We build inspection drones to order, one customer at a time. Bridge and tower inspectors want a four-rotor drone with a stabilised camera mount that sees the deck overhead as well as the ground.

1. We expect to build 60 a year.
2. It carries a full-frame, 61-megapixel mirrorless camera with a 35 mm lens: body 129 x 96 x 78 mm, 785 g together, 1/4-20 base thread, ISO 518 shoe. Some customers will fit a body or lens up to 0.6 kg heavier.
3. The camera looks from straight up to straight down and swings between the two within 1.5 s. It stays level while the aircraft banks 40 degrees either way. Sideways aim may come from turning the aircraft.
4. In a level hover, no part of the aircraft shows in the picture when it looks straight up or straight down.
5. It hovers for 26 minutes and weighs 9.5 kg ready to fly with the standard camera.
6. It uses our stock packs: 22.2 V, 17 Ah, 190 x 78 x 61 mm, 1.88 kg each.
7. Full lift is at least 1.5 times the flying weight.
8. Ready to fly, it stands in a van bay 1.2 m square and 500 mm high.
9. It survives a landing at 3 g. Standing, its blades clear the ground by 130 mm, for mown grass.
10. The arming control is at least 150 mm from any blade.
11. It works in showers.
12. A customer's technician can exchange a broken rotor arm with hand tools.

Our shop machines, welds, cuts and bends sheet and tube, prints plastics and assembles circuits. Suppliers cast, forge, mould, extrude, press, spin and form plastics. Nobody within reach lays up carbon shells.

The designer's answer:

**Where the camera and the blades can live**

A camera slung under the belly never sees straight up, and two cameras would use up the mass allowance. So the camera goes out in front of the nose, in a fork. The aircraft's own yaw gives the pan, which saves a third motor and a longer nose. I put the tilt axis 260 mm ahead of the centre and 300 mm above the ground.

Three rotor sizes compete. To stay out of the downward picture, the inner blade tips must keep about 73 mm from the centre line, so the width over the discs is 2 x (73 + diameter). A 22 inch propeller gives 1,264 mm and misses the van bay. A 20 inch one gives 1,162 mm and leaves 19 mm a side. I take 18 inch (457 mm), which gives 1,060 mm across and 1,062 mm lengthwise.

The camera cage swings on a radius of about 83 mm, so it fills heights from 217 to 383 mm and overlaps the front discs in plan. Blades at that height would hit it. I hang the motors under their pods, with the propeller hubs at 162 mm. The pod's closed top then also keeps rain off the motor.

Even measured from the lens mount, 128 mm above the blades, the half-width of the picture is 128 x 18/35 = 66 mm. The lens sits 3.5 mm off centre, which makes 69 mm, inside the 73 mm.

**Energy and lift**

At 9.5 kg, the ideal hover power is √(93³ / (2 x 1.225 x 0.656)), about 710 W. I allow 46% overall, which gives 1,550 W. Twenty-six minutes then takes 672 Wh. One pack holds 377 Wh and two hold 755 Wh. Three would weigh 5.6 kg and leave too little for the aircraft. Two it is, side by side toward the tail. Their 3.76 kg at 86 mm behind centre offsets a cage of about 1.2 kg at 260 mm ahead.

Each rotor is to give 48 N at 6,700 rpm. A 380 rpm/V winding makes 0.025 N m per ampere, so 48 A gives the 1.2 N m peak. Sixty-ampere speed controllers cover that. I buy the stator and magnet ring, and make the base and bell. Thrust then goes from the bell's shoulder straight into the lower bearing, while the upper one floats on a spring.

**Arms that climb over their own propellers**

The chassis is low and the blades turn level with its floor, so each arm must rise before it crosses its disc. It leaves the rail sideways, climbs at 35 degrees, and turns toward its motor at an elbow. Its underside is already more than 20 mm above the blades where it enters the disc.

The motor is 269 mm from the root in plan, so full thrust bends the root with 48 x 0.269 = 12.9 N m. A welded 6063 box tube, 28.6 x 22.2 x 1.5 mm, takes this at about 16 MPa, against about 65 MPa yield beside the weld. Fatigue there must still be worked out. It reaches only to the elbow. Beyond it, the arm and pod are one hollow PA12 piece, stressed under 2 MPa. Stiffness matters more: I estimate 2 mm of lift at the motor, still to be measured. A mould could not core this cranked hollow, and 120 of each hand a year suits nylon powder printing, which needs no tool.

**Chassis and landing**

Two milled 6061 rails, 8 mm thick, join two routed phenolic decks. The speed controllers lie against the rails behind cooling fins. The decks don't conduct, which suits the power board hung 10 mm below the floor.

At 10.5 kg, a 3 g landing puts 155 N on each leg. At the socket's mouth the lever is 197 mm, so 30.6 N m on 805 mm³ gives 38 MPa in the bent 6063 tube. At the rail, the lever is 236 mm and the moment 36.6 N m. Left to the rails, that would twist them between the decks. Two round braces, 29 mm apart, run from rail to rail and take it as about 1,260 N of push above and pull below.

**A steady picture**

The picture is about 9,500 pixels across 36 mm, so one pixel is 0.006 degrees. Backlash in a geared drive would show, and I drive both axes directly. With the heavier camera I take the cage as 1.8 kg at a 50 mm radius of gyration, or 0.0045 kg m². The tilt motor's 0.2 N m brings it to 150 degrees/s in 0.06 s, so the half turn takes about 1.3 s.

A single-armed fork would be lighter. At 3 g, though, 53 N at 106 mm from a bearing pair 11 mm apart loads each bearing with about 510 N. An idler arm on the far side cuts that to about 27 N a side. The beam's cover stands 92 mm behind the tilt axis, 9 mm clear of the cage's swing.

The roll shaft carries the whole overhang: about 8.4 N m at its front bearing in the same landing, or 62 MPa in a 12 mm shaft with an 8 mm bore. The bore passes the tilt, sensor and video leads.

Gimbal, packs and canopy share a laser-cut aluminium tray on six wire-rope isolators. About 7 kg at 3 g is 206 N, or 34 N each on average, against their 50 N rating. With the heavier camera the front pair takes more, which must be worked out against the 50 N before release. The heavy packs help to keep the tray still.

Balance is set by hand: height on two clamped tubes, fore and aft on a dovetail slide, and sideways in the yoke's slots.

**Skins, leads and building it**

The canopy is vacuum-formed ABS with 3 degrees of draft, since one simple tool serves 60 shells. The hoop over the tail, the belly and the covers are printed in PA12. The hoop lifts the satellite antenna away from the power leads and holds the arming button. The gimbal's frame and hubs are milled or turned in 6061.

Motor leads run inside the arms, threaded with their plugs on. The motor lines have no fuses, because a blown one would drop the aircraft. Pulling the two pack plugs is the hard isolation.

Assembly starts with the chassis and its electronics, then arms, legs and top deck. The tray follows with the roll unit, then yoke, cage and camera, packs and canopy. Bells and propellers go on after that, and the antenna and packs are plugged in last. Changing packs means undoing four hand screws, the pack and antenna plugs and two straps. I accept that for a closed canopy.

**Check against the brief**

- Volume: met. Only the canopy and the skid sleeves need moulds.
- Camera: the standard one fits. The extra 0.6 kg is missed. The slide moves 8 mm each way, so the added mass must centre within 1.385 x 8 / 0.6 = 18 mm of the tilt axis. A long, heavy lens will not balance. Before such an order is released, a counterweight that the model lacks must go on the cage behind the camera, its mass worked out from the customer's lens. It can take the cage past 1.8 kg, so swing time, roll shaft and isolators must then be worked out again.
- Movement: met, with 90 degrees of tilt and 45 of roll each way, and 1.3 s for the swing. The weak spot is the rolled yoke passing the chassis nose. I bevelled the rails and bulkheads for it, but with the tray fully sunk in a landing I estimate only 0.9 mm, to be tested. If it touches, the bevels must be cut deeper.
- Clear picture: met in a level hover. Looking up, the front glass at 349 mm stands above all other parts but the lens's own hood. In gusts a blade tip may enter the edge.
- Mass: missed. With nylon and aluminium where carbon shells would be lighter, I estimate 10.9 kg. I know no cheap way to take out 1.4 kg, so before release I ask the buyer: will 10.9 kg do, with the shorter flight below, or is a lighter frame worth its price?
- Endurance: missed. Power grows with mass to the 1.5, to about 1,900 W, and 755 Wh lasts 24 minutes even if emptied, and the 672 Wh reckoned above only 21. At 9.5 kg the 26 minutes would be back only by using 89% of the charge, and if a hover test bears out the 46%. So this hangs on the same answer.
- Lift: met, 1.8 times the weight, and 1.7 with the heavier camera.
- Van bay: met, 1,060 x 1,062 mm, and about 430 mm high at the gimbal's worst angle.
- Landing: legs, braces and roll shaft hold by calculation. At 10.9 kg the leg load is 160 N, and with the heavier camera 169 N, 9% over the 155 N above. That is 41 MPa in the legs against about 170 MPa yield, and 157 MPa in the braces' M4 screws against 450 for A2-70; the shaft's 62 MPa faces 240. The skids rest on their ends, and 85 N at 231 mm bends the tubes to 117 MPa, to be checked against their supplier's strength. The whole path needs a drop test.
- Blades over ground: met, 152 mm.
- Arming button: met, about 175 mm from the nearest blade.
- Showers: to be tested. Pods are closed on top, boards lacquered and the belly drained, but the bulkheads have cooling slots, which need baffles if spray gets in. The camera stands open, and unless its maker rates it for rain it needs a cover that isn't in the model yet.
- Arm exchange: to be tried. Take off the belly, unplug the motor and undo six M3 screws. The plug is reached through a floor window 26 mm wide, which bares 5.5 mm of its 8 mm thickness. A window ending 4 mm further inboard would bare only 1.5 mm. It is still fiddly, and whether a technician can grip and draw the plug there must be tried on the first aircraft.

design.py (build123d, millimetres) builds the pieces and their assembly, and ends with product, the parts list, where each made piece names the folder of its shop programs. Its other words: bodies: what moves as one, the first standing still; joins: how the copies of a body hold; joints: a tree, each at 0 in the pose drawn; cables: drawn only; order: each copy with the way it comes from, and how far; show: about six seconds of the product at work; yearly: how many are made in a year; spec: the ratings, loads, sizes and flows of such a product; drives: what moves each axis; tools: tool points with their payload; balances: it walks, flies, swims or balances. Part 1 of 4:

FILE: design.py
"""An inspection quadcopter with a two-axis camera gimbal on its nose.

The nose points to -y, and +x is the aircraft's left.
"""
from functools import cache
from math import atan2, cos, degrees, hypot, radians, sin, sqrt, tan

from build123d import *


# ---------------------------------------------------------------- axes
MOTOR_X, MOTOR_Y = 301.5, 302.5
# side, end, hand (1 turns anticlockwise, seen from above), angle of the parked blades
ROTORS = {"front left": (1, -1, -1, 47.5), "front right": (-1, -1, 1, -46.5), "rear left": (1, 1, 1, -68.5), "rear right": (-1, 1, -1, 65)}
GIMBAL_Z, ROLL_Y, TILT_Y = 300, -150, -260
CAMERA_UP, TILT_RANGE = 32, 90
ROLL_RANGE, OVERTRAVEL = 45, {"roll": 2.5, "tilt": 6}  # the hard stops lie so far past the ranges

# ---------------------------------------------------------------- shop standards
PITCH = {2: 0.4, 2.5: 0.45, 3: 0.5, 4: 0.7, 6: 1}
CLEAR = {2: 2.4, 2.5: 2.9, 3: 3.4, 4: 4.5}
PILOT = {2.2: 1.7, 2.9: 2.3}  # for tapping screws in nylon
RUN_OUT = 2  # pitches of drilled hole under a blind thread
CORNER, SMALL_CORNER = 3.5, 1.8  # inside radii of milled pockets
LEAD_IN, GLUE, PRINT_PLAY = 0.3, 0.04, 0.3
PRESS, DOWEL_PRESS, PLUG_GRIP, SQUEEZE = 0.01, 0.02, 0.04, 0.2  # interference of a bearing's N7 seat, of a dowel, a plug and a grommet
SLIP, SPRING_GAP = 0.01, 0.6  # play of a floating bearing's G6 seat, and the room behind it for a wave spring
PLATE_T = 3.04

# ---------------------------------------------------------------- chassis
FLOOR_Z, DECK_T, FLOOR_L, TOP_DECK_L = 165, 2, 308, 294
RAIL_X, RAIL_L, RAIL_H, RAIL_T = 92, 326, 40, 8
RAIL_BEVEL, BULKHEAD_FACET_X = 25, 56  # past the top deck the corners fall away, so that the rolled yoke passes as the tray sinks
RAIL_Z = FLOOR_Z + DECK_T + RAIL_H / 2
DECK_Z = FLOOR_Z + DECK_T + RAIL_H
DECK_SCREW_X, DECK_SCREW_Y = RAIL_X - RAIL_T / 2, (-140, -91.5, -8, 8, 91.5, 140)
BRACE_D, BRACE_L, BRACE_Z, BRACE_THREAD = 7.938, 2 * (RAIL_X - RAIL_T), (14.5, -14.5), 10
FIN_SLOT, FIN_DEPTH, FIN_H, FIN_FIRST, FIN_PITCH, FIN_COUNT, FIN_LANDS = 2.5, 2.5, 32, 31, 4.5, 11, (2, 8)
ESC, ESC_Y, ESC_SINK, ESC_HOLES = (50, 26, 12), 53.5, 3.5, (27, 18)
MOTOR_PLUG = (16, 22, 8)  # MR60
BULKHEAD_Y, BULKHEAD_SCREW = (138, 169), (40, 142)
BELLY_Z, BELLY_WALL, BELLY_PAD = 125, 1.5, 2
BELLY_ROWS = [(BELLY_Z, 56, -138, 86), (146, 80, -155, 98), (FLOOR_Z, 82, -156, 100)]  # z, half width, front, back
BELLY_POSTS, BELLY_POST = [(x, y) for x in (-42, 42) for y in (-112, 70)], FLOOR_Z - BELLY_Z - BELLY_PAD
LIDAR, LIDAR_Y, LIDAR_HOLES, LIDAR_SLOT = (42, 16, 32), -133, 32, (88, 9, 139)
LAMP_Y, LAMP_Z = -86, 140
PORT_Y, PORT_Z = 38, 157.5  # antenna socket
POWER_BOARD, POWER_HOLES, POWER_POST = (144, 116, 2.5), (112, 100), 10
POWER_Z, PLUG_Y, PLUG_X, SOCKET = FLOOR_Z - POWER_POST, -34, 76, (24, 21, 10.5)
XT90_REACH, XT90_PITCH = 24.6, 10.9  # from the socket's mouth to its pins, and between them
FEED_X, FEED_Y, LAMP_PORT_X = 32, 37, 30  # where the leads meet the power board
FEED_SOCKET, XT60_PITCH = (12, 15.5, 8.1), 7.2
AUTOPILOT, AUTOPILOT_Y, AUTOPILOT_HOLES, AUTOPILOT_POST = (45, 95, 32), 25, (30, 76), 10  # it bridges the lower brace
RADIO, RADIO_Y, RADIO_HOLES = (78, 30, 15), 112, 64
TRANSPONDER, TRANSPONDER_Y, TRANSPONDER_HOLES = (47, 25, 10), -88, 36

# ---------------------------------------------------------------- arms
ROOT_Y, ROOT_T, ROOT_START = 130, 3.42, 78
ROOT_SCREWS, ROOT_WINDOW = [(y, z) for y, upper in ((83, 15), (100, 15), (158.5, -5)) for z in (-15, upper)], (25, 22, 6)
SPAR_SLOPE, SPAR_L, SPAR_SCREWS, SPAR_GRIP = 35, 75, (36, 66), 3.5  # the spar is a length of the legs' tube
RIVET_NUT, RIVET_HEAD = (5, 7.5), 6.5
CUFF_L, CUFF_WALL, POD_WALL = 28, 1.5, 2.5
# x, y, heading, width, underside, top, width of the upper facet, wall
ARM_ROWS = [(93, 130, 0, 46, 167, 207, 8, 2.5), (108, 130, 0, 46, 169, 217, 9, 2.5), (128, 131, 2, 44, 186, 231, 11, 2.5), (146, 132, 9, 43, 201, 246, 13, 4.5),
            (163, 136, 25, 42, 210, 256, 14, 5), (178, 147, 43, 42, 213, 257, 13, 5), (193, 162, 50, 41, 212, 256, 12, 4.5), (226, 201, 50, 38, 209, 252, 11, 3.5),
            (254, 237, 51, 39, 206, 247, 11, 2.5), (267, 255, 52, 48, 204, 242.5, 11, 2.5), (281, 274, 54, 58, 202, 240, 9, 2.5)]
POD_Z, POD_TOP, POD_HEADING, POD_LIP = 198, 241, 56, 2
# z, half length, half width, shift toward the arm
POD_ROWS = [(POD_Z, 42, 38.5, 2), (221, 50, 39.5, 5), (POD_TOP - 1.5, 45.5, 37, 5), (POD_TOP, 44, 35.5, 5)]
POD_VENT = (25, 3, 213)  # length, width, height over the floor
ARM_LIE = (64, 6, -15)  # heading, pitch and roll of an arm's own axes

# ---------------------------------------------------------------- rotor motors; z from the face that the base bears on
MOTOR_PLATE_D, MOTOR_PLATE_T, MOTOR_SEAT_Z, MOTOR_SCREW_R = 69, 4.76, 232, 30
PLATE_WINDOW_R, PLATE_SPOKE, PLATE_HOLES = (16.5, 26), 9, (21, 56)
MOTOR_Z = MOTOR_SEAT_Z - MOTOR_PLATE_T
MOTOR_BEARING = (6, 15, 5, 8.9)  # 696: bore, outside, width, inner ring
BASE_D, BASE_T, BASE_SPOKE, BASE_PILOT, BASE_TOP, BASE_END = 67, 3, 9, 24, 4, -27
STATOR_D, STATOR_BORE, STATOR_Z, STATOR_L = 52, 20, -10, 14
RING_D, RING_BORE, RING_TOP, RING_END = 59, 56, -8, -29
BELL_D, BELL_HUB, BELL_RIM, BELL_CONE_Z, BELL_END, BELL_FLOOR, BELL_SET_Z = 64, 20, (-35, -42), -45, -51, -39, -48
BELL_WINDOWS, BELL_WINDOW_R, BELL_SPOKE = 6, (14.5, 25.5), 4
PROP_D, PROP_HUB, PROP_PILOT, PROP_SCREWS, PROP_PLATE = 457, (24, 6), 4, 12, (22, 3)
ADAPTER_L, SHAFT_END = 11, -77.5
PROP_Z, PROP_BORE, PROP_HOLE = BELL_END - ADAPTER_L, PROP_PILOT + 0.02, PROP_PILOT + 0.2
# radius, leading edge, trailing edge, pitch angle, height of the chord's middle over the hub's, thickness; the blades rise so that their pull offsets the thrust's bending
BLADE_ROWS = [(0, 9, -9, 0, 0, 5), (14, 9, -9, 0, 0, 5), (28, 12.5, -15, 12, 0, 5), (44, 19.5, -24.5, 20, 0, 4.4), (58, 23, -29, 21, 0, 4),
              (76, 23, -27.5, 18, 0.5, 3.7), (130, 19.5, -21, 11, 2, 2.9), (190, 13.5, -14, 7.5, 4, 2.1), (PROP_D / 2 - 0.3, 9, -9.5, 6, 5, 1.6)]
BLADE_EDGE, BLADE_CAMBER, BLADE_SPACING = 0.6, 0.035, [0, 0.08, 0.25, 0.5, 0.75, 0.92, 1]

# ---------------------------------------------------------------- landing gear
SKID_X, SKID_Z, SKID = 328, 16, (16, 14, 496)
SLEEVE_D, SLEEVE_L, SLEEVE_END = 2 * SKID_Z, 46, 5
LEG_TOP, LEG_UPPER, LEG_SLOPE = (115, 197), 122, 67
LEG_W, LEG_H, LEG_R, LEG_WALL = 28.575, 22.225, 7, 1.5  # 1 1/8 x 7/8 inch tube
LEG_BEND_R = 45
LEG_BOLTS, LEG_PLAY, LEG_SEAT_L, BAND_L, BAND_T = (12, 35), 0.1, 40, 10, 1  # each end of a leg sits in a socket with a band round its mouth
TEE_NECK, TEE_L, TEE_BOLT = 16, 40, LEG_SEAT_L - BAND_L / 2
LEG_SCREWS = [(y, z) for y in (-24, 24) for z in (-13, 13)]
SOCKET_T, SOCKET_WALL, SOCKET_CAP, SOCKET_R = 5, 1.5, 2.5, 4
KNEE = (LEG_TOP[0] + LEG_UPPER * cos(radians(LEG_SLOPE)), LEG_TOP[1] - LEG_UPPER * sin(radians(LEG_SLOPE)))
LEG_LOWER_ANGLE = degrees(atan2(KNEE[1] - SKID_Z, SKID_X - KNEE[0]))
LEG_BEND = LEG_SLOPE - LEG_LOWER_ANGLE
LEG_TANGENT = LEG_BEND_R * tan(radians(LEG_BEND / 2))
LEG_STRAIGHTS = (LEG_UPPER - LEG_TANGENT, hypot(KNEE[1] - SKID_Z, SKID_X - KNEE[0]) - TEE_NECK - LEG_TANGENT)

# ---------------------------------------------------------------- tray, batteries, canopy and hoop
ISOLATOR_H, ISOLATORS = 17, [(x, y) for x in (-73, 73) for y in (-79, -47, 78)]
TRAY_Z = DECK_Z + DECK_T + ISOLATOR_H
TRAY_TOP, TRAY_X, TRAY_Y = TRAY_Z + PLATE_T, 86, (-100, 190)
BATTERY, BATTERY_Y = (78, 190, 61), 86
PAD_W, PAD_T, PAD_L, PAD_PITCH = 12, 2, 70, 110
FENCE, FENCE_SCREWS = (110, 6, PAD_W), (-46, 0, 46)
STRAP_Y, STRAP_W, STRAP_T = (4, 116), 20, 1
CANOPY_Z, CANOPY_WALL, CANOPY_DRAFT, CANOPY_LIP, CANOPY_FACET, CANOPY_EDGE = 233, 1.5, 3, 12, (14, 13), 4
# y, half width at the rim, height of the shoulder, crown
CANOPY_ROWS = [(-146, 87, 248, 1), (-130, 95, 259, 1.5), (-102, 102, 277, 2), (-76, 105, 293, 2), (-44, 105, 301, 2), (0, 102.5, 304, 2),
               (50, 102, 305, 2), (100, 99, 304, 2), (160, 95, 302, 1.5), (190, 91, 296, 1)]
# y, half width of the top, height
RIDGE_ROWS = [(-140, 36, 331), (-78, 38, 331), (-30, 38, 329), (10, 38, 321), (40, 38, 311), (66, 38, 298)]
RIDGE_FLANK, RIDGE_NOSE = 38, ((-78, 333), (-136, 256))
CANOPY_CUT, NOSE_SLOT = ((46, CANOPY_Z), (116, 289)), (62, -80, 22)
CANOPY_SCREW, STRUT_SCREW, STRUT_KNOB, WASHER_T = (-63, 243), (77, 269), (25, 243), 0.8
STRUT_X, STRUT_T = 103, 4.76
STRUT_OUTLINE = [(16, 234), (42, 234), (143, 309), (143, 317), (112, 317), (36, 253), (16, 253)]
HOOP_Y, HOOP_Z, HOOP_TOP, HOOP_WALL = (107, 134, 204), 313, 333, 1.8
HOOP_LAND_Y, HOOP_LAND_R = 113, 400
HOOP_SCREWS = [(120, 312), (136, 312)]
HOOP_COVER_SCREWS = [(x, y) for x in (-70, 70) for y in (140, 190)]
ANTENNA, ANTENNA_Y, BUTTON_Z = (50, 50, 10), 161, 322  # satellite receiver and safety button

# ---------------------------------------------------------------- gimbal motors; depths from the output face
GIMBAL_BEARING, IDLER_BEARING = (12, 21, 5, 14.9), (8, 16, 5, 10.6)  # 6801 and 688
GIMBAL_BORE, CARRIER_D, CARRIER_TUBE, CARRIER_T = 8, 50, 24, 5
GIMBAL_STATOR_D, GIMBAL_RING = 42, (46, 49)
HUB_DEPTH, STACK = {"roll": 19, "tilt": 4.5}, {"roll": 14, "tilt": 7}
FLANGE_DEPTH = {axis: HUB_DEPTH[axis] + STACK[axis] + 6.5 for axis in STACK}
CARRIER_SCREWS = {"roll": (40, 140, 220, 320), "tilt": (47, 90, 313)}
NUT_D, NUT_L, NUT_PITCH, MAGNET_D, MAGNET_L = 15, 4.5, 1, 23, 4
ENCODER_D, ENCODER_HOLE, ENCODER_T, ENCODER_SCREW_R, LEAD_HOLE = 45, MAGNET_D + 1, 1, 18.5, (18.5, 4.5)
ROLL_D, ROLL_FRONT, ROLL_END, ROLL_FLOOR, ROLL_NECK, ROLL_PILOT = 56, 14.5, 70, 5, (32, 13), 11
ROLL_SCREWS, ROLL_PIN_Z, HOUSING_SCREWS, HOUSING_PILOT = (18, 18), -16.2, 26, 20
PEDESTAL_T, PEDESTAL_R, PEDESTAL_W, PEDESTAL_WEB = 20, 25, 84, 4
PEDESTAL_SCREWS = [(x, ROLL_Y + ROLL_END + y) for x in (-30, 30) for y in (4.5, 15.5)]
CONTROL_BOARD, CONTROL_Y, CONTROL_HOLES, STANDOFF_H = (96, 40, 1.6), -38.5, (86, 30), 8

# ---------------------------------------------------------------- yoke and cage
YOKE_X, YOKE_H, BEAM_T, BEAM_WING, YOKE_CABLE = (-108, 104), 28, 16, 9, (11, 7.8)
TRIM_TRAVEL = 8  # the yoke slides sideways on its hub, in slots
ROLL_TRIM = -5.5  # set where this yoke balances
YOKE_SCREWS = [(depth, up) for depth in (12.5, 20.5) for up in (-9, 9)]
YOKE_DOWELS, DOWEL_L = [(5.5, up) for up in (-9, 9)], 10
BEAM_COVER_SCREWS = [(x, up) for x in (-71, 59) for up in (-10, 10)]
YOKE_L = ROLL_Y - TILT_Y
ARM_BEVEL = {"motor": (20, 9), "idler": (7, 7)}  # along the arm, and into it
MOTOR_ARM_T, IDLER_ARM_T, TILT_D, TILT_RING_T = 14, 8.5, 54, 21
ARM_COVER_SCREWS = [(along, up) for along in (31, 82) for up in (-10, 10)]
IDLER_HUB_T, STOP_R, STOP_PIN = 4, 11, 3
TUBE_X, TUBE_D, ROD_D = (-93, 81), 12, 9
CLAMP_REACH, CLAMP_H, CLAMP_SCREW_R, CLAMP_EAR = 10.5, 15, 11.3, 11
CLAMP_PILOT, CLAMP_PILOT_L = 12, 1.5
BASE_BAR, BASE_BAR_TOP, TOP_BAR, TOP_BAR_Z = (192, 20, 11), -42, (186, 12, 7), 69
TUBE_Z, ROD_L, COLLAR_D, COLLAR_H, TICKS, TICK_PITCH = (BASE_BAR_TOP - 2, 45), 48, 16.5, 12, 27, 2.5
CAGE_X, TOP_BAR_HOLES = sum(TUBE_X) / 2, (-66, -32, 9, 50)
LENS_X, LENS_Z, MOUNT_Y, CAMERA_Z, TRIPOD_Y, SHOE_Y = 9, 6.5, -10, -30, 8, 13
SLIDE, DOVETAIL_H, JAW_W, JAW_H, SLIDE_SCREW_Z = (24, 70, 9), 3, 12, 8.5, -37
SLIDE_TRAVEL, CATCH, SLIDE_SCREW_SLANT = 16, (-9, 5), 10  # the safety catch runs in a groove; the screw's driver passes the tube
CAMERA_PLATE, CAMERA_PLATE_AT, CAMERA_PINS = (98, 46, 3), (7, -3), [(x, MOUNT_Y + 0.4) for x in (-8, 8)]
BASE_BAR_BEVEL, TOP_BAR_BEVEL = (16, 3.5), (14, 2)  # along the bar's front, and into it
BOX, BOX_X, BOX_TOP, BOX_WALL, BOX_SCREWS = (144, 36, 26), -4.5, -43.5, 1.6, (-55, 46)
CAMERA_BOARD, CAMERA_BOARD_HOLES, LID_SCREWS = (96, 24, 1.6), (68, 16), (135, 27)

UP, DOWN = (Align.CENTER, Align.CENTER, Align.MIN), (Align.CENTER, Align.CENTER, Align.MAX)


# ================================================================ features
def at(point, way):
    """A place whose z points along way."""
    return Plane(origin=point, z_dir=way).location


def grid(width, length):
    return [(a * width / 2, b * length / 2) for a in (-1, 1) for b in (-1, 1)]


def pair(distance):
    return (-distance / 2, 0), (distance / 2, 0)


def polar(radius, angle):
    return radius * cos(radians(angle)), radius * sin(radians(angle))


def radial(radius, angle, z):
    """A place on a round face, looking outward."""
    return at((*polar(radius, angle), z), (*polar(1, angle), 0))


def bore(places, d, depth):
    with Locations(*places):
        Cylinder(d / 2, depth, align=DOWN, mode=Mode.SUBTRACT)


def tapped(places, d, depth):
    """Blind metric threads, with the drilled room under them."""
    bore(places, d, depth)
    bore(places, d - PITCH[d], depth + RUN_OUT * PITCH[d])


def countersunk(places, d, depth):
    """Seats for ISO 10642 heads."""
    bore(places, CLEAR[d], depth)
    with Locations(*places):
        Cone(d / 2, 1.13 * d, 0.63 * d, align=DOWN, mode=Mode.SUBTRACT)


def seat(places, d, depth):
    """A bore that something fits into, with its lead-in."""
    bore(places, d, depth)
    with Locations(*places):
        Cone(d / 2, d / 2 + LEAD_IN, LEAD_IN, align=DOWN, mode=Mode.SUBTRACT)


def boss(places, d, height):
    with Locations(*places):
        Cylinder(d / 2, height, align=DOWN)


def panel_seat(place, depth):
    """A flat pad with the hole for an M7 bush."""
    boss([place], 14, depth)
    bore([place], 7.2, 4)
    bore([place * Pos(0, 0, -2.5)], 11, depth)


def spoked_windows(plane, radii, count, spoke, start_angle=0):
    """The windows between count spokes."""
    inner, outer = radii
    with BuildSketch(plane, mode=Mode.PRIVATE) as windows:
        Circle(outer)
        Circle(inner, mode=Mode.SUBTRACT)
        with PolarLocations(outer / 2, count, start_angle):
            Rectangle(outer + 2, spoke, mode=Mode.SUBTRACT)
        fillet(windows.vertices(), CORNER)
    return windows.sketch


def turned(profile, mode=Mode.ADD):
    """Revolves a half section of (diameter, z) about z."""
    corners = [(d / 2, 0, z) for d, z in profile]
    revolve(Face(Wire.make_polygon(corners)), Axis.Z, mode=mode)


def sleeve(bore_d, outside, z0, z1, inner=0, outer=0):
    """The half section of a ring, with chamfers at its bore or its outside."""
    left = [(bore_d + 2 * inner, z1), (bore_d, z1 - inner), (bore_d, z0 + inner), (bore_d + 2 * inner, z0)]
    right = [(outside - 2 * outer, z0), (outside, z0 + outer), (outside, z1 - outer), (outside - 2 * outer, z1)]
    return list(dict.fromkeys(right + left))


def inset(corners, distance):
    """An anticlockwise polygon with each side moved inward; distance is a size, or a function of the side's outward normal."""
    sides = []
    for (x0, y0), (x1, y1) in zip(corners, corners[1:] + corners[:1]):
        nx, ny = (y1 - y0) / hypot(x1 - x0, y1 - y0), (x0 - x1) / hypot(x1 - x0, y1 - y0)
        sides.append((nx, ny, nx * x0 + ny * y0 - (distance(nx, ny) if callable(distance) else distance)))
    return [((c * e - f * b) / (a * e - d * b), (a * f - d * c) / (a * e - d * b)) for (a, b, c), (d, e, f) in zip(sides[-1:] + sides, sides)]


def rounded(plane, corners, radii):
    """A closed outline on plane, with a radius at each corner (0 leaves it sharp)."""
    points = [plane.from_local_coords(c) for c in corners]
    radii = radii if isinstance(radii, list) else [radii] * len(points)
    bends = []
    for before, corner, after, r in zip(points[-1:] + points, points, points[1:] + points[:1], radii):
        a, b = (before - corner).normalized(), (after - corner).normalized()
        half = radians(a.get_angle(b)) / 2
        bends.append((corner + a * (r / tan(half)), corner + (a + b).normalized() * (r / sin(half) - r), corner + b * (r / tan(half))))
    edges = []
    for bend, following, r in zip(bends, bends[1:] + bends[:1], radii):
        edges += [Edge.make_three_point_arc(*bend)] if r else []
        edges.append(Edge.make_line(bend[2], following[0]))
    return Wire(edges)


def row_at(rows, s):
    """The row at s on smooth curves through rows that never overshoot them; s is the first column."""
    rates = [[(v - u) / (b[0] - a[0]) for u, v in zip(a, b)] for a, b in zip(rows, rows[1:])]
    slopes = [rates[0], *([2 * p * q / (p + q) if p * q > 0 else 0 for p, q in zip(a, b)] for a, b in zip(rates, rates[1:])), rates[-1]]
    k = min(max(sum(r[0] <= s for r in rows) - 1, 0), len(rows) - 2)
    h = rows[k + 1][0] - rows[k][0]
    t = (s - rows[k][0]) / h
    return [(1 + 2 * t) * (1 - t) ** 2 * a + t * (1 - t) ** 2 * h * p + t * t * (3 - 2 * t) * b + t * t * (t - 1) * h * q
            for a, b, p, q in zip(rows[k], rows[k + 1], slopes[k], slopes[k + 1])]


def slopes_at(rows, s):
    return [b - a for a, b in zip(row_at(rows, s - 0.5), row_at(rows, s + 0.5))]


def stations(first, last, count):
    return [first + (last - first) * k / (count - 1) for k in range(count)]


def across(y):
    """The upright plane at y, with x and z as its coordinates."""
    return Plane.XZ.offset(-y)


# ================================================================ arms
def leg_outline(grow):
    """The box tube of legs and spars, made larger by grow."""
    w, h = LEG_H / 2 + grow, LEG_W / 2 + grow
    return Face(rounded(Plane.XY, [(w, h), (-w, h), (-w, -h), (w, -h)], LEG_R + grow))


@cache
def arm_beam(hollow=False, skin=None):
    """The faceted, cranked beam of the rear left arm, or the room inside its wall, or inside an even skin."""
    rows, run = [], 0
    for before, row in zip(ARM_ROWS[:1] + ARM_ROWS, ARM_ROWS):
        run += hypot(row[0] - before[0], row[1] - before[1])
        rows.append((run, *row))
    sections = []
    for s in stations(0, run - POD_WALL * hollow, 24):
        _, x, y, heading, width, z0, z1, facet, wall = row_at(rows, s)
        rise0, rise1 = slopes_at(rows, s)[5:7]
        w, h, wall = width / 2, z1 - z0, hollow * (skin or wall)
        corners = [(facet - w, z0), (w - 9, z0), (w, z0 + 0.3 * h), (w - facet, z1), (4 - w, z1), (-w, z0 + 0.4 * h)]
        corners = inset(corners, lambda nx, ny: wall * hypot(1, ny * (rise1 if ny > 0 else rise0)))
        plane = Plane(origin=(x, y, 0), x_dir=(*polar(1, heading + 90), 0), z_dir=(*polar(1, heading), 0))
        sections.append(rounded(plane, corners, 4 if hollow else 6))
    return Solid.make_loft(sections)


def pod_body(rows, wall=0):
    """On the motor's axis, with the arm toward -y."""
    return Solid.make_loft([Wire([Edge.make_ellipse(b - wall, a - wall, Plane.XY.offset(z)).translate((0, -shift, 0))]) for z, a, b, shift in rows], ruled=True)


def motor_place(side, end):
    """On the face that a motor's base bears on, with x toward the arm."""
    return Pos(side * MOTOR_X, end * MOTOR_Y, MOTOR_Z) * Rot(0, 0, degrees(atan2(-end * tan(radians(POD_HEADING)), -side)))


def arm_place(hand):
    """Where a rear arm stands: hand 1 on the left, -1 on the right."""
    heading, pitch, roll = ARM_LIE
    return Pos(hand * RAIL_X, ROOT_Y, RAIL_Z) * Rot(0, 0, hand * heading) * Rot(0, hand * pitch, 0) * Rot(roll, 0, 0)


POD, ROOT_FACE = Pos(MOTOR_X, MOTOR_Y, 0) * Rot(0, 0, POD_HEADING - 90), Pos(RAIL_X + ROOT_T, ROOT_Y, RAIL_Z)
SPAR_TURN = Rot(0, 90 - SPAR_SLOPE, 0)  # z up the spar, x toward its underside
SPAR_HOLES = [at((LEG_H / 2, 0, z), (1, 0, 0)) for z in SPAR_SCREWS]
PLATE_SEATS = [at((x, y, MOTOR_PLATE_T), (0, 0, -1)) for x, y in grid(*PLATE_HOLES)]


@cache
def make_arm_a():
    """Rear left and front right, in one piece with its pod."""
    own, ((z0, *mouth), crease, shoulder, _) = arm_place(1).inverse(), POD_ROWS
    spar, inserts = ROOT_FACE * SPAR_TURN, [own * motor_place(1, 1) * p for p in PLATE_SEATS]
    with BuildPart() as pod_room:
        add(pod_body([(z0 - POD_LIP - 1, *mouth), crease, (MOTOR_Z - 1, crease[1] - 1.5, crease[2] - 1, crease[3])], POD_WALL))
        # seat of the motor plate, and the room over it
        with Locations((0, 0, MOTOR_SEAT_Z)):
            Cylinder((MOTOR_PLATE_D + PRINT_PLAY) / 2, 10, align=DOWN)
            Cone(MOTOR_PLATE_D / 2 - 2, MOTOR_PLATE_D / 2 - 4, POD_TOP - POD_WALL - MOTOR_SEAT_Z, align=UP)
        add(pod_body([(z, *shoulder[1:]) for z in (MOTOR_SEAT_Z + 2, POD_TOP - POD_WALL)], POD_WALL))
        with BuildSketch(across(crease[1] / 2)):
            with Locations((0, POD_VENT[2])):
                SlotOverall(*POD_VENT[:2])
        extrude(amount=-crease[1] / 2)
    with BuildPart() as beam_room:
        add(arm_beam(hollow=True))
        # the arm is solid round its spar
        with Locations(spar * Pos(0, 0, SPAR_L + 1)):
            Box(80, 80, 2 * SPAR_L, align=DOWN, mode=Mode.SUBTRACT)
    with BuildPart() as arm:
        add(own * arm_beam())
        split(bisect_by=Plane(own * spar * Pos(0, 0, CUFF_L)), keep=Keep.TOP)
        add(own * POD * pod_body(POD_ROWS))
        add(own * POD * pod_body([(z0 - POD_LIP, *mouth), (z0 + 0.5, *mouth)], -0.8))
        add(own * beam_room.part, mode=Mode.SUBTRACT)
        add(own * POD * pod_room.part, mode=Mode.SUBTRACT)
        boss(inserts, 8, POD_TOP - MOTOR_SEAT_Z - 1)
        bore(inserts, 4, 6.5)
        add(own * spar * Solid.extrude(leg_outline(PRINT_PLAY / 2), (0, 0, SPAR_L + 1.5)), mode=Mode.SUBTRACT)
        bore([own * spar * p * Pos(0, 0, 12) for p in SPAR_HOLES], CLEAR[3], 13)
        bore([own * spar * p * Pos(0, 0, 12) for p in SPAR_HOLES], 6.2, 12 - SPAR_GRIP)
    return arm.part


@cache
def make_arm_b():
    """Rear right and front left."""
    with BuildPart() as arm:
        add(mirror(make_arm_a(), Plane.YZ, mode=Mode.PRIVATE))
    return arm.part


@cache
def make_cuff_a():
    """Fairs the arm into its flange, over the spar's weld. Printed apart from the arm"""
    own = ROOT_FACE.inverse()
    with BuildPart() as room:
        add(own * arm_beam(hollow=True, skin=CUFF_WALL))
        split(bisect_by=Plane(SPAR_TURN * Pos(0, 0, CUFF_L - 4)), keep=Keep.BOTTOM)
    with BuildPart() as cuff:
        add(own * arm_beam())
        split(bisect_by=Plane(SPAR_TURN * Pos(0, 0, CUFF_L)), keep=Keep.BOTTOM)
        split(bisect_by=Plane.YZ, keep=Keep.TOP)
        add(room.part, mode=Mode.SUBTRACT)
        add(SPAR_TURN * Solid.extrude(leg_outline(PRINT_PLAY / 2), (0, 0, CUFF_L + 1)), mode=Mode.SUBTRACT)
    return cuff.part


@cache
def make_cuff_b():
    with BuildPart() as cuff:
        add(mirror(make_cuff_a(), Plane.XZ, mode=Mode.PRIVATE))
    return cuff.part


@cache
def make_spar():
    """Mitred and welded to the flange; it carries the arm as far as the elbow"""
    with BuildPart() as spar:
        with BuildSketch(Plane.XY.offset(SPAR_L)):
            add(leg_outline(0))
            add(leg_outline(-LEG_WALL), mode=Mode.SUBTRACT)
        extrude(amount=-SPAR_L - LEG_H)
        split(bisect_by=Plane(SPAR_TURN.inverse() * Plane.YZ.location), keep=Keep.TOP)
        with Locations(*SPAR_HOLES):
            CounterSinkHole(RIVET_NUT[0] / 2, RIVET_HEAD / 2, LEG_WALL, 90)
    return spar.part


ROOT_HOLES = [(y - ROOT_Y, z, ROOT_T) for y, z in ROOT_SCREWS]
RAIL_END = [(RAIL_L / 2, -RAIL_H / 2), (RAIL_L / 2, RAIL_H / 2 - RAIL_BEVEL), (TOP_DECK_L / 2, RAIL_H / 2)]


@cache
def make_root_flange():
    """It follows the rail's bevelled end, and is turned over for the other hand."""
    corners = RAIL_END + [(ROOT_START, RAIL_H / 2), (ROOT_START, -RAIL_H / 2)]
    with BuildPart() as flange:
        with BuildSketch():
            add(Face(rounded(Plane.XY, [(y - ROOT_Y, z) for y, z in corners], 4)))
            RectangleRounded(*ROOT_WINDOW, mode=Mode.SUBTRACT)
        extrude(amount=ROOT_T)
        bore(ROOT_HOLES, CLEAR[3], ROOT_T)
    return flange.part


# ================================================================ canopy and hoop
def canopy_side(y, z):
    """The x of the canopy's flank."""
    return row_at(CANOPY_ROWS, y)[1] - (z - CANOPY_Z) * tan(radians(CANOPY_DRAFT))


def half_space(point, way):
    """A large block that begins at point and lies toward way."""
    return Solid.make_box(900, 900, 500, Plane(origin=point, x_dir=(1, 0, 0), z_dir=way)).translate(Plane(origin=(0, 0, 0), x_dir=(1, 0, 0), z_dir=way).from_local_coords((-450, -450)))


@cache
def canopy_body(wall=0):
    """The canopy's outside as a solid that runs on below the rim; with wall, its inside, which is the forming tool."""
    foot, (facet_w, facet_h) = CANOPY_Z - 12, CANOPY_FACET
    front, back = CANOPY_ROWS[0][0], CANOPY_ROWS[-1][0]
    hull, ridge = [], []
    for y in stations(front - 4, back + 4, 29):
        _, _, top, crown = row_at(CANOPY_ROWS, y)
        _, flare, rise, _ = slopes_at(CANOPY_ROWS, y)
        side = [(canopy_side(y, foot), foot), (canopy_side(y, top - facet_h), top - facet_h), (canopy_side(y, top - facet_h) - facet_w, top)]
        corners = side + [(0, top + crown)] + [(-x, z) for x, z in side[::-1]]
        corners = inset(corners, lambda nx, nz: 0 if nz < -0.9 else wall * hypot(1, abs(nx) * flare + nz * rise))
        hull.append(rounded(across(y), corners, [0, 12 - wall, 7 - wall, 1500, 7 - wall, 12 - wall, 0]))
    for y in stations(RIDGE_ROWS[0][0], RIDGE_ROWS[-1][0], 15):
        _, w, top = row_at(RIDGE_ROWS, y)
        rise, low = slopes_at(RIDGE_ROWS, y)[2], top - 32
        side = [(w + 32 * tan(radians(RIDGE_FLANK)) + 2, foot + 4), (w + 32 * tan(radians(RIDGE_FLANK)), low), (w, top)]
        corners = inset(side + [(0, top + 2)] + [(-x, z) for x, z in side[::-1]], lambda nx, nz: wall * hypot(1, nz * rise))
        ridge.append(rounded(across(y), corners, [0, 8 - wall, 5 - wall, 300, 5 - wall, 8 - wall, 0]))
    (y0, z0), (y1, z1) = RIDGE_NOSE

    def ended(body, point, way):
        body -= half_space(point - way * wall, way)
        end = next(f for f in body.faces().filter_by(GeomType.PLANE) if f.normal_at().get_angle(way) < 0.1)
        return body.fillet(CANOPY_EDGE - wall, end.edges().sort_by(Axis.Z)[1:])

    body = ended(Solid.make_loft(hull), Vector(0, front, CANOPY_Z), Vector(0, *polar(1, 180 - CANOPY_LIP)))
    body = ended(body, Vector(0, back + 3, foot), Vector(0, *polar(1, CANOPY_DRAFT)))
    return body + ended(Solid.make_loft(ridge), Vector(0, y0, z0), Vector(0, z1 - z0, y0 - y1).normalized())


def canopy_screw_places(y, z):
    """Places on the left and right flank, looking outward."""
    flare = slopes_at(CANOPY_ROWS, y)[1]
    return [at((s * canopy_side(y, z), y, z), (s, -flare, tan(radians(CANOPY_DRAFT)))) for s in (1, -1)]


WELL_NUT_D, POST_NOTCH = 6.2, (16, 18)


@cache
def make_canopy():
    (y0, z0), (y1, z1) = CANOPY_CUT
    with BuildPart() as canopy:
        add(canopy_body())
        add(canopy_body(CANOPY_WALL), mode=Mode.SUBTRACT)
        # the rim, which rises over the batteries, with a notch for each strut post
        with BuildSketch(Plane.YZ):
            Polygon((-200, 200), (250, 200), (250, z1), (y1, z1), (y0, z0), (-200, z0), align=None)
            with Locations((STRUT_KNOB[0], z0)):
                Rectangle(POST_NOTCH[0], 2 * POST_NOTCH[1])
        extrude(amount=120, both=True, mode=Mode.SUBTRACT)
        # the slot for the roll motor
        with BuildSketch(Plane.XY.offset(z0)):
            with Locations((0, NOSE_SLOT[1] - 50)):
                RectangleRounded(NOSE_SLOT[0], 100, NOSE_SLOT[2])
        extrude(amount=110, mode=Mode.SUBTRACT)
        bore([p * Pos(0, 0, 2) for p in canopy_screw_places(*CANOPY_SCREW)], CLEAR[3], 6)
        bore([at((s * STRUT_X, *STRUT_SCREW), (s, 0, 0)) for s in (1, -1)], WELL_NUT_D, 12)
    return canopy.part


def hoop_body(wall=0):
    """The hoop is where its front, side and top outlines meet."""
    front, crease, back = HOOP_Y
    w, low = STRUT_X + STRUT_T, HOOP_Z - 6 - 3 * wall
    outlines = [(across(0), [(w, low), (w, HOOP_Z + 4), (w - 20, HOOP_TOP - 1), (0, HOOP_TOP + 1), (20 - w, HOOP_TOP - 1), (-w, HOOP_Z + 4), (-w, low)], [0, 6, 12, 1400, 12, 6, 0]),
                (Plane.YZ, [(front, low), (back - 8, low), (back, HOOP_TOP - 10), (back - 2, HOOP_TOP - 3), (crease, HOOP_TOP + 2), (front, HOOP_Z + 4)], [0, 0, 4, 4, 3, 2.5]),
                (Plane.XY, [(w + 1, front - 1), (w + 1, back - 52), (w - 18, back + 1), (18 - w, back + 1), (-w - 1, back - 52), (-w - 1, front - 1)], [0, 60, 20, 20, 60, 0])]
    prisms = [Solid.extrude(Face(rounded(plane.offset(-400), inset(corners, wall), [r and r - wall for r in radii])), plane.z_dir * 800) for plane, corners, radii in outlines]
    return prisms[0] & prisms[1] & prisms[2]


BUTTON_PLACE = at((0, HOOP_Y[2], BUTTON_Z), (0, 1, 0))


@cache
def make_hoop():
    """The antenna bridge over the canopy's tail; it holds the safety button high over the propellers."""
    with BuildPart() as hoop:
        add(hoop_body())
        add(hoop_body(HOOP_WALL), mode=Mode.SUBTRACT)
        # cheeks for the struts, and bosses for the cover
        with BuildPart(mode=Mode.PRIVATE) as inside:
            with Locations(*[(s * (STRUT_X - 4), 128, HOOP_Z - 6) for s in (1, -1)]):
                Box(12, 26, 12, align=UP)
            boss([(x, y, HOOP_TOP) for x, y in HOOP_COVER_SCREWS], 7, HOOP_TOP - HOOP_Z - HOOP_WALL)
            add(hoop_body(HOOP_WALL / 2), mode=Mode.INTERSECT)
        add(inside.part)
        panel_seat(BUTTON_PLACE, 6)
        # the arch over the canopy, and the rebates that take the struts and end just behind them
        with BuildSketch(across(0)):
            Polygon((-95, HOOP_Z - 7), (95, HOOP_Z - 7), (88, HOOP_Z), (-88, HOOP_Z), align=None)
        extrude(amount=-HOOP_Y[2] - 5, mode=Mode.SUBTRACT)
        with BuildSketch(across(STRUT_OUTLINE[3][0] + 2 * PRINT_PLAY)):
            with Locations(*[(s * (STRUT_X + 5), STRUT_OUTLINE[3][1] - 10 + PRINT_PLAY) for s in (1, -1)]):
                Rectangle(10, 20)
        extrude(amount=STRUT_OUTLINE[3][0], mode=Mode.SUBTRACT)
        with BuildSketch(across(HOOP_Y[0] - 1)):
            with BuildLine():
                arch = ThreePointArc((-96, HOOP_Z - 0.5), (0, HOOP_Z + 7), (96, HOOP_Z - 0.5))
                Line(arch @ 1, arch @ 0)
            make_face()
        extrude(amount=-12, mode=Mode.SUBTRACT)
        # a square land where the arch runs out in the sloping roof
        with BuildSketch(Plane.XY.offset(HOOP_Z)):
            with Locations((0, HOOP_LAND_Y - HOOP_LAND_R)):
                Circle(HOOP_LAND_R)
        extrude(amount=HOOP_TOP - HOOP_Z, mode=Mode.SUBTRACT)
        bore([at((s * STRUT_X, y, z), (s, 0, 0)) for s in (1, -1) for y, z in HOOP_SCREWS], 4, 6.5)
        bore([at((x, y, HOOP_Z + HOOP_WALL), (0, 0, -1)) for x, y in HOOP_COVER_SCREWS], PILOT[2.9], 10)
    return hoop.part


@cache
def make_hoop_cover():
    """Closes the hoop from below and carries the satellite antenna"""
    with BuildPart() as cover:
        extrude(section(hoop_body(HOOP_WALL + PRINT_PLAY), Plane.XY.offset(HOOP_Z), mode=Mode.PRIVATE), HOOP_WALL, dir=(0, 0, 1))
        with Locations((0, HOOP_Y[0] + 62, HOOP_Z)):
            Box(174, 100, 10, mode=Mode.INTERSECT)
        with BuildSketch(Plane.XY.offset(HOOP_Z + HOOP_WALL)):
            with Locations((0, ANTENNA_Y)):
                Rectangle(ANTENNA[0] + 4, ANTENNA[1] + 4)
                Rectangle(ANTENNA[0] + 2 * PRINT_PLAY, ANTENNA[1] + 2 * PRINT_PLAY, mode=Mode.SUBTRACT)
        extrude(amount=2)
        bore([(x, y, HOOP_Z + HOOP_WALL) for x, y in HOOP_COVER_SCREWS], 3.2, HOOP_WALL)
        with Locations((86, 152, HOOP_Z)):
            Box(24, 8, 10, mode=Mode.SUBTRACT)
    return cover.part


def strut(hand):
    """Drawn on the aircraft's y and z. The slot lets the canopy find its place."""
    slant = degrees(atan2(STRUT_OUTLINE[2][1] - STRUT_OUTLINE[1][1], STRUT_OUTLINE[2][0] - STRUT_OUTLINE[1][0]))
    with BuildPart() as part:
        with BuildSketch():
            add(Face(rounded(Plane.XY, STRUT_OUTLINE, [8, 8, 2, 2, 4, 8, 8])))
            with Locations(Pos(*STRUT_SCREW) * Rot(0, 0, slant) * Pos(12, 0)):
                SlotCenterToCenter(24, CLEAR[3], mode=Mode.SUBTRACT)
            with Locations(STRUT_KNOB):
                Circle(CLEAR[4] / 2, mode=Mode.SUBTRACT)
        extrude(amount=STRUT_T * hand)
        countersunk([at((y, z, STRUT_T * hand), (0, 0, hand)) for y, z in HOOP_SCREWS], 3, STRUT_T)
    return part.part


@cache
def make_left_strut():
    return strut(1)


@cache
def make_right_strut():
    return strut(-1)


@cache
def make_latch_plate():
    with BuildPart() as plate:
        with BuildSketch():
            with Locations((14, 0)):
                SlotCenterToCenter(28, 17)
            Circle(CLEAR[4] / 2, mode=Mode.SUBTRACT)
        extrude(amount=PLATE_T)
    return plate.part


POST_SCREWS = (0, 10)
CANOPY_POST_X, STRUT_POST_X = 80, 85


@cache
def make_canopy_post():
    """Its face lies against the inside of the canopy"""
    place = Pos(-CANOPY_POST_X, -CANOPY_SCREW[0], -TRAY_TOP) * canopy_screw_places(*CANOPY_SCREW)[0] * Pos(0, 0, -CANOPY_WALL - 0.02)
    with BuildPart() as post:
        with BuildSketch(Plane.XZ):
            Polygon((-4, 0), (17, 0), (26, 7), (26, 20), (10, 20), (-4, 10), align=None)
        extrude(amount=5, both=True)
        split(bisect_by=Plane(place), keep=Keep.BOTTOM)
        bore([place], 4, 6)
        bore([place], CLEAR[3], 9)
        bore([at((x, 0, 0), (0, 0, -1)) for x in POST_SCREWS], PILOT[2.9], 8)
    return post.part


@cache
def make_strut_post():
    """Reaches through the notch in the canopy's rim to the strut"""
    reach, height = STRUT_X - STRUT_POST_X, STRUT_KNOB[1] - TRAY_TOP
    with BuildPart() as post:
        with BuildSketch(Plane.XZ):
            Polygon((-4, 0), (14, 0), (reach, 5), (reach, height + 6), (4, height + 6), (-4, 10), align=None)
        extrude(amount=6, both=True)
        bore([at((reach, 0, height), (1, 0, 0))], 5, 7.5)
        bore([at((reach, 0, height), (1, 0, 0))], CLEAR[4], 11)
        bore([at((x, 0, 0), (0, 0, -1)) for x in POST_SCREWS], PILOT[2.9], 8)
    return post.part


# ================================================================ landing gear
# the two ends of the left leg: z points up the leg, y along the aircraft
LEG_HEAD = Plane(origin=(LEG_TOP[0], 0, LEG_TOP[1]), x_dir=(sin(radians(LEG_SLOPE)), 0, cos(radians(LEG_SLOPE))),
                 z_dir=(-cos(radians(LEG_SLOPE)), 0, sin(radians(LEG_SLOPE)))).location
TEE_PLACE = Pos(SKID_X, 0, SKID_Z) * Rot(0, LEG_LOWER_ANGLE - 90, 0)
LEG_FOOT = Pos(LEG_BEND_R, 0, -LEG_STRAIGHTS[0]) * Rot(0, -LEG_BEND, 0) * Pos(-LEG_BEND_R, 0, 0)
LEG_HOLES = [at((0, LEG_W / 2, -z), (0, 1, 0)) for z in LEG_BOLTS] + [LEG_FOOT * at((0, LEG_W / 2, TEE_BOLT - LEG_STRAIGHTS[1]), (0, 1, 0))]
LEG_HOLE_D = 4.2


@cache
def make_leg():
    """A bent box tube, from its top end down -z."""
    upper, lower = LEG_STRAIGHTS
    section = Face(leg_outline(0).outer_wire(), [leg_outline(-LEG_WALL).outer_wire()])
    knee = Axis((LEG_BEND_R, 0, -upper), (0, -1, 0))
    with BuildPart() as leg:
        extrude(section, upper, dir=(0, 0, -1))
        revolve(Pos(0, 0, -upper) * section, knee, LEG_BEND)
        extrude(LEG_FOOT * section, lower, dir=-Plane(LEG_FOOT).z_dir)
        bore(LEG_HOLES, LEG_HOLE_D, LEG_W)
    return leg.part


SEAT_X, SEAT_Y = (size / 2 + LEG_PLAY + SOCKET_WALL for size in (LEG_H, LEG_W))  # half the outside of a leg's socket
BAND_Y, BAND_RAMP, BAND_R = SEAT_Y + BAND_T, 5, 8
SOCKET_HEAD, SOCKET_W = Pos(-RAIL_X, 0, -RAIL_Z) * LEG_HEAD, 2 * LEG_SCREWS[-1][0] + 10
SOCKET_HOLES = [at((SOCKET_T, y, z), (1, 0, 0)) for y, z in LEG_SCREWS]
SOCKET_BOLT_HOLES = [SOCKET_HEAD * at((0, half, -z), (0, 1, 0)) for z, half in zip(LEG_BOLTS, (SEAT_Y, BAND_Y))]
SOCKET_WINDOW = [(SOCKET_T + 0.5, 17), (SOCKET_T + 0.5, -15), (19.5, -18)]


def banded_mouth(mouth, way):
    """The corners round a socket's mouth at z = mouth, from its -x flank to its +x flank; way is the sign of z out of it."""
    band = mouth - way * BAND_L
    flank = [(SEAT_X, band - way * BAND_RAMP), (SEAT_X + BAND_T, band), (SEAT_X + BAND_T, mouth)]
    return [(-x, z) for x, z in flank] + flank[::-1]


@cache
def make_leg_socket():
    """Origin on the rail's outer face; axes as the aircraft's."""
    h = RAIL_H / 2 - 1
    seat_corners = [(SOCKET_HEAD * Pos(x, 0, z)).position for x, z in banded_mouth(-LEG_SEAT_L, -1)[1:] + [(SEAT_X, SOCKET_CAP)]]
    corners = [(0, h), (0, -h), (SOCKET_T + 1, -h), *[(p.X, p.Z) for p in seat_corners], (SOCKET_T + 1, h)]
    side = Face(rounded(Plane.XZ, corners, [0, 0, BAND_R, BAND_R, 0, 0, 0, BAND_R, 2, 0]))
    with BuildPart() as socket:
        extrude(side, BAND_Y, both=True)
        with Locations(*[SOCKET_HEAD * Pos(0, s * (SEAT_Y + 5), BAND_L - LEG_SEAT_L) for s in (1, -1)]):
            Box(150, 10, 100, align=UP, mode=Mode.SUBTRACT)
        with BuildSketch(Plane.YZ):
            RectangleRounded(SOCKET_W, 2 * h, SOCKET_R)
        extrude(amount=SOCKET_T)
        extrude(Face(rounded(Plane.XZ, SOCKET_WINDOW, CORNER)), BAND_Y, both=True, mode=Mode.SUBTRACT)
        add(SOCKET_HEAD * Solid.extrude(leg_outline(LEG_PLAY), (0, 0, -LEG_SEAT_L)), mode=Mode.SUBTRACT)
        bore(SOCKET_BOLT_HOLES, LEG_HOLE_D, 2 * BAND_Y)
        bore(SOCKET_HOLES, CLEAR[4], SOCKET_T)
    return socket.part


TEE_BORE, TEE_R, TEE_SLIT, TEE_JAW, TEE_EAR, TEE_MOUTH = SKID[0] + 0.05, 10.5, 1.2, 5, 16, TEE_NECK + LEG_SEAT_L
TEE_CLAMP_HOLES = [at((12.3, y, -TEE_JAW - TEE_SLIT / 2), (0, 0, -1)) for y in (-13, 13)]
TEE_BOLT_HOLE, TEE_THREAD, TEE_HEAD, TEE_SHOULDER = at((0, BAND_Y, TEE_NECK + TEE_BOLT), (0, 1, 0)), 13.5, 6, 10


@cache
def make_skid_tee():
    """Origin on the skid's axis, z up the leg. Two screws draw the slit ring shut on the skid."""
    jaw = -TEE_JAW - TEE_SLIT / 2
    corners = [(-TEE_R, -TEE_R), (TEE_R / 2 - 1, -TEE_R), (TEE_EAR, jaw), (TEE_EAR, TEE_SHOULDER), (SEAT_X, TEE_NECK),
               *banded_mouth(TEE_MOUTH, 1)[::-1], (-SEAT_X, TEE_NECK - 3), (-TEE_R, 1)]
    side = Face(rounded(Plane.XZ, corners, [TEE_R, TEE_R, 1, 2, BAND_R, BAND_R, 0, 0, 0, 0, BAND_R, 10, BAND_R]))
    with BuildPart() as tee:
        extrude(side, TEE_L / 2, both=True)
        for s in (1, -1):
            with Locations((0, s * (SEAT_Y + 5), TEE_SHOULDER)):
                Box(50, 10, TEE_MOUTH - BAND_L - TEE_SHOULDER, align=UP, mode=Mode.SUBTRACT)
            with Locations((0, s * (BAND_Y + 5), TEE_MOUTH)):
                Box(50, 10, BAND_L, align=DOWN, mode=Mode.SUBTRACT)
        extrude(Pos(0, 0, TEE_NECK) * leg_outline(LEG_PLAY), LEG_SEAT_L, dir=(0, 0, 1), mode=Mode.SUBTRACT)
        seat([at((0, s * TEE_L / 2, 0), (0, s, 0)) for s in (1, -1)], TEE_BORE, TEE_L)
        Box(TEE_EAR, TEE_L, TEE_SLIT, align=(Align.MIN, Align.CENTER, Align.CENTER), mode=Mode.SUBTRACT)
        tapped(TEE_CLAMP_HOLES, 3, TEE_THREAD)
        bore(TEE_CLAMP_HOLES, CLEAR[3], TEE_JAW)
        bore([p * Pos(0, 0, 5) for p in TEE_CLAMP_HOLES], TEE_HEAD, 5)
        bore([TEE_BOLT_HOLE], LEG_HOLE_D, 2 * BAND_Y)
    return tee.part


SLEEVE_PROFILE = [(0, 0), (SLEEVE_D - 4, 0), (SLEEVE_D, -2), (SLEEVE_D - 0.8, 2 - SLEEVE_L), (SLEEVE_D - 4.8, -SLEEVE_L), (SKID[0], -SLEEVE_L), (SKID[0] - 0.4, -SLEEVE_END), (0, -SLEEVE_END)]


@cache
def make_skid_sleeve():
    with BuildPart() as part:
        turned(SLEEVE_PROFILE)
    return part.part


# ================================================================ chassis
FIN_SLOTS = [s * (FIN_FIRST + k * FIN_PITCH) for s in (-1, 1) for k in range(FIN_COUNT) if k not in FIN_LANDS]
RAIL_ARM_HOLES = [(s * y, z, 0) for s in (-1, 1) for y, z in ROOT_SCREWS]
RAIL_LEG_HOLES = [(y, z, 0) for y, z in LEG_SCREWS]
RAIL_ESC_HOLES = [(s * ESC_Y + y, z, 0) for s in (-1, 1) for y, z in grid(*ESC_HOLES)]
RAIL_EDGE_HOLES = [at((y, s * RAIL_H / 2, -RAIL_T / 2), (0, s, 0)) for s in (1, -1) for y in DECK_SCREW_Y]
DECK_THREAD, RAIL_BRACE_HOLES = 7, [(0, z, 0) for z in BRACE_Z]
RAIL_WINDOWS = [(0, 26, 18), *[(s * 98, 30, 20) for s in (-1, 1)]]

@cache
def make_side_rail():
    """x along the aircraft, z outward. The fins cool the speed controllers behind them."""
    with BuildPart() as rail:
        with BuildSketch():
            Polygon(*RAIL_END, *[(-y, z) for y, z in RAIL_END[::-1]], align=None)
        extrude(amount=-RAIL_T)
        with BuildSketch():
            with Locations((-ROOT_Y, 0), (ROOT_Y, 0)):
                RectangleRounded(*ROOT_WINDOW)
            for y, length, height in RAIL_WINDOWS:
                with Locations((y, 0)):
                    RectangleRounded(length, height, CORNER)
        extrude(amount=-RAIL_T, mode=Mode.SUBTRACT)
        with BuildSketch():
            with Locations(*[(y, 0) for y in FIN_SLOTS]):
                SlotOverall(FIN_H, FIN_SLOT, rotation=90)
        extrude(amount=-FIN_DEPTH, mode=Mode.SUBTRACT)
        with BuildSketch(Plane.XY.offset(-RAIL_T)):
            with Locations((-ESC_Y, 0), (ESC_Y, 0)):
                RectangleRounded(ESC[0] + 1, ESC[1] + 1, CORNER)
        extrude(amount=ESC_SINK, mode=Mode.SUBTRACT)
        bore(RAIL_ARM_HOLES, 3, RAIL_T)
        bore(RAIL_LEG_HOLES, 4, RAIL_T)
        bore(RAIL_ESC_HOLES, CLEAR[2.5], RAIL_T)
        countersunk(RAIL_BRACE_HOLES, 4, RAIL_T)
        tapped(RAIL_EDGE_HOLES, 3, DECK_THREAD)
    return rail.part


BRACE_ENDS = [at((0, 0, s * BRACE_L / 2), (0, 0, s)) for s in (1, -1)]


@cache
def make_leg_brace():
    """Between the rails: on landing the upper one takes the push of the splayed legs and the lower one their pull"""
    with BuildPart() as brace:
        Cylinder(BRACE_D / 2, BRACE_L)
        tapped(BRACE_ENDS, 4, BRACE_THREAD)
    return brace.part


DECK_HOLES = [(s * DECK_SCREW_X, y) for s in (1, -1) for y in DECK_SCREW_Y]
BULKHEAD_HOLES = grid(2 * BULKHEAD_SCREW[0], 2 * BULKHEAD_SCREW[1])
AUTOPILOT_POSTS = [(x, AUTOPILOT_Y + y) for x, y in grid(*AUTOPILOT_HOLES)]
AVIONICS_HOLES = [(s * RADIO_HOLES / 2, RADIO_Y) for s in (-1, 1)] + [(s * TRANSPONDER_HOLES / 2, TRANSPONDER_Y) for s in (-1, 1)]
LIDAR_SCREWS = [(s * LIDAR_HOLES / 2, LIDAR_Y) for s in (-1, 1)]
FLOOR_HOLES = DECK_HOLES + BULKHEAD_HOLES + BELLY_POSTS + grid(*POWER_HOLES) + AUTOPILOT_POSTS + AVIONICS_HOLES + LIDAR_SCREWS
TOP_HOLES = DECK_HOLES + BULKHEAD_HOLES + ISOLATORS
# x, y, width, length of the cable ways and air passages
FLOOR_WINDOWS = ([(x, y, 28, 20) for x, y in grid(2 * FEED_X + 12, 2 * FEED_Y)] + [(0, -64, 44, 16), (0, 83, 44, 22), (0, -114, 30, 14)]
                 + [(x, y, 26, 56) for x, y in grid(136, 220)] + [(x, 0, 36, 34) for x in (-48, 48)])
TOP_WINDOWS = [(58, -32, 16, 22), (-58, -32, 16, 22), (0, 0, 60, 104), (0, 98, 100, 64)]


def deck(deck_length, holes, windows):
    with BuildPart() as plate:
        with BuildSketch():
            RectangleRounded(2 * RAIL_X, deck_length, 3)
            for x, y, width, length in windows:
                with Locations((x, y)):
                    RectangleRounded(width, length, 6.5, mode=Mode.SUBTRACT)
            with Locations(*holes):
                Circle(CLEAR[3] / 2, mode=Mode.SUBTRACT)
        extrude(amount=DECK_T)
    return plate.part


@cache
def make_floor_deck():
    return deck(FLOOR_L, FLOOR_HOLES, FLOOR_WINDOWS)


@cache
def make_top_deck():
    """Ends behind the plane in which the yoke rolls."""
    return deck(TOP_DECK_L, TOP_HOLES, TOP_WINDOWS)


def bulkhead_body(wall=0):
    inner, outer = BULKHEAD_Y
    w, h = RAIL_X - RAIL_T - 0.2 - wall, RAIL_H / 2 - wall
    # y, half width, underside, top; the top falls away under the rolled yoke
    levels = [(inner - wall, w, -h, h), (TOP_DECK_L / 2 - wall / 2, w, -h, h), (FLOOR_L / 2 + 1 - wall / 2, w, -h, h - 7), (RAIL_L / 2 - wall, w, 4 - h, h - 10), (outer - wall, w - 26, -4, 4)]
    body = Solid.make_loft([rounded(across(y), [(a, low), (a, high), (-a, high), (-a, low)], 0) for y, a, low, high in levels], ruled=True)
    # a facet at each upper corner lies along the yoke at its stop
    for s in (1, -1):
        facet = Pos(s * BULKHEAD_FACET_X, TOP_DECK_L / 2, RAIL_H / 2) * Rot(0, s * (ROLL_RANGE + OVERTRAVEL["roll"]), 0)
        body -= facet * Pos(-50, -wall, -wall) * Solid.make_box(100, 50, 50)
    return body


@cache
def make_bulkhead():
    """The faceted end of the chassis, the same at nose and tail; cooling air comes in by its slots."""
    with BuildPart() as part:
        add(bulkhead_body())
        add(bulkhead_body(1.8), mode=Mode.SUBTRACT)
        spots = [(s * BULKHEAD_SCREW[0], BULKHEAD_SCREW[1]) for s in (-1, 1)]
        boss([(x, y, RAIL_H / 2) for x, y in spots], 7, RAIL_H)
        bore([(x, y, RAIL_H / 2) for x, y in spots], PILOT[2.9], RAIL_H)
        with BuildSketch(across(BULKHEAD_Y[1] - 3)):
            with GridLocations(26, 0, 4, 1):
                SlotOverall(21, 3)
        extrude(amount=-4, mode=Mode.SUBTRACT)
    return part.part


def belly_body(wall=0):
    sections = []
    for k, (z, w, front, back) in enumerate(BELLY_ROWS):
        corners = [(w, front + 16), (w, back - 16), (w - 16, back), (16 - w, back), (-w, back - 16), (-w, front + 16), (16 - w, front), (w - 16, front)]
        sections.append(rounded(Plane.XY.offset(z + wall * (1, 0.4, 1)[k]), inset(corners, wall * (0.4, 1, 1)[k]), 8 - wall))
    return Solid.make_loft(sections, ruled=True)


BELLY_FLARE = (BELLY_ROWS[1][1] - BELLY_ROWS[0][1]) / (BELLY_ROWS[1][0] - BELLY_Z)
LAMP_PLACES = [at((s * (BELLY_ROWS[0][1] + (LAMP_Z - BELLY_Z) * BELLY_FLARE), LAMP_Y, LAMP_Z), (s, 0, -BELLY_FLARE)) * Pos(0, 0, -3.5) for s in (1, -1)]
PORT_PLACE = at((BELLY_ROWS[2][1], PORT_Y, PORT_Z), (1, 0, 0))


@cache
def make_belly():
    """Covers the power board and the lidar."""
    plug_z = POWER_Z - POWER_BOARD[2] - SOCKET[2]
    with BuildPart() as belly:
        add(belly_body())
        add(belly_body(BELLY_WALL), mode=Mode.SUBTRACT)
        with BuildSketch(across(BELLY_ROWS[0][2] - 4)):
            with Locations((0, LIDAR_SLOT[2])):
                Trapezoid(LIDAR_SLOT[0], LIDAR_SLOT[1], 55)
        extrude(amount=16, mode=Mode.SUBTRACT)
        with Locations(*[(s * PLUG_X, PLUG_Y, plug_z - 1) for s in (1, -1)]):
            Box(20, SOCKET[1] + 2, FLOOR_Z - plug_z + 2, align=UP, mode=Mode.SUBTRACT)
        boss([p * Pos(0, 0, 4) for p in LAMP_PLACES], 9, 4)
        bore([p * Pos(0, 0, 6) for p in LAMP_PLACES], 5.1, 6)
        panel_seat(PORT_PLACE, 2.5)
        pads = [(x, y, BELLY_Z + BELLY_PAD) for x, y in BELLY_POSTS]
        boss(pads, 10, BELLY_PAD)
        bore(pads, CLEAR[3], BELLY_PAD)
        bore([(0, y, BELLY_Z + BELLY_WALL) for y in (-100, 60)], 3, BELLY_WALL)  # drains
    return belly.part


POST_HOLES = [(s * (x + dx), y) for x, y in ((CANOPY_POST_X, CANOPY_SCREW[0]), (STRUT_POST_X, STRUT_KNOB[0])) for s in (1, -1) for dx in POST_SCREWS]
CONTROL_POSTS = [(x, CONTROL_Y + y) for x, y in grid(*CONTROL_HOLES)]
STANDOFF_D = 4.2
FENCE_Y = [BATTERY_Y + s * (BATTERY[1] / 2 + PAD_T + FENCE[1] / 2) for s in (-1, 1)]
FENCE_HOLES = [(x, y) for y in FENCE_Y for x in FENCE_SCREWS]
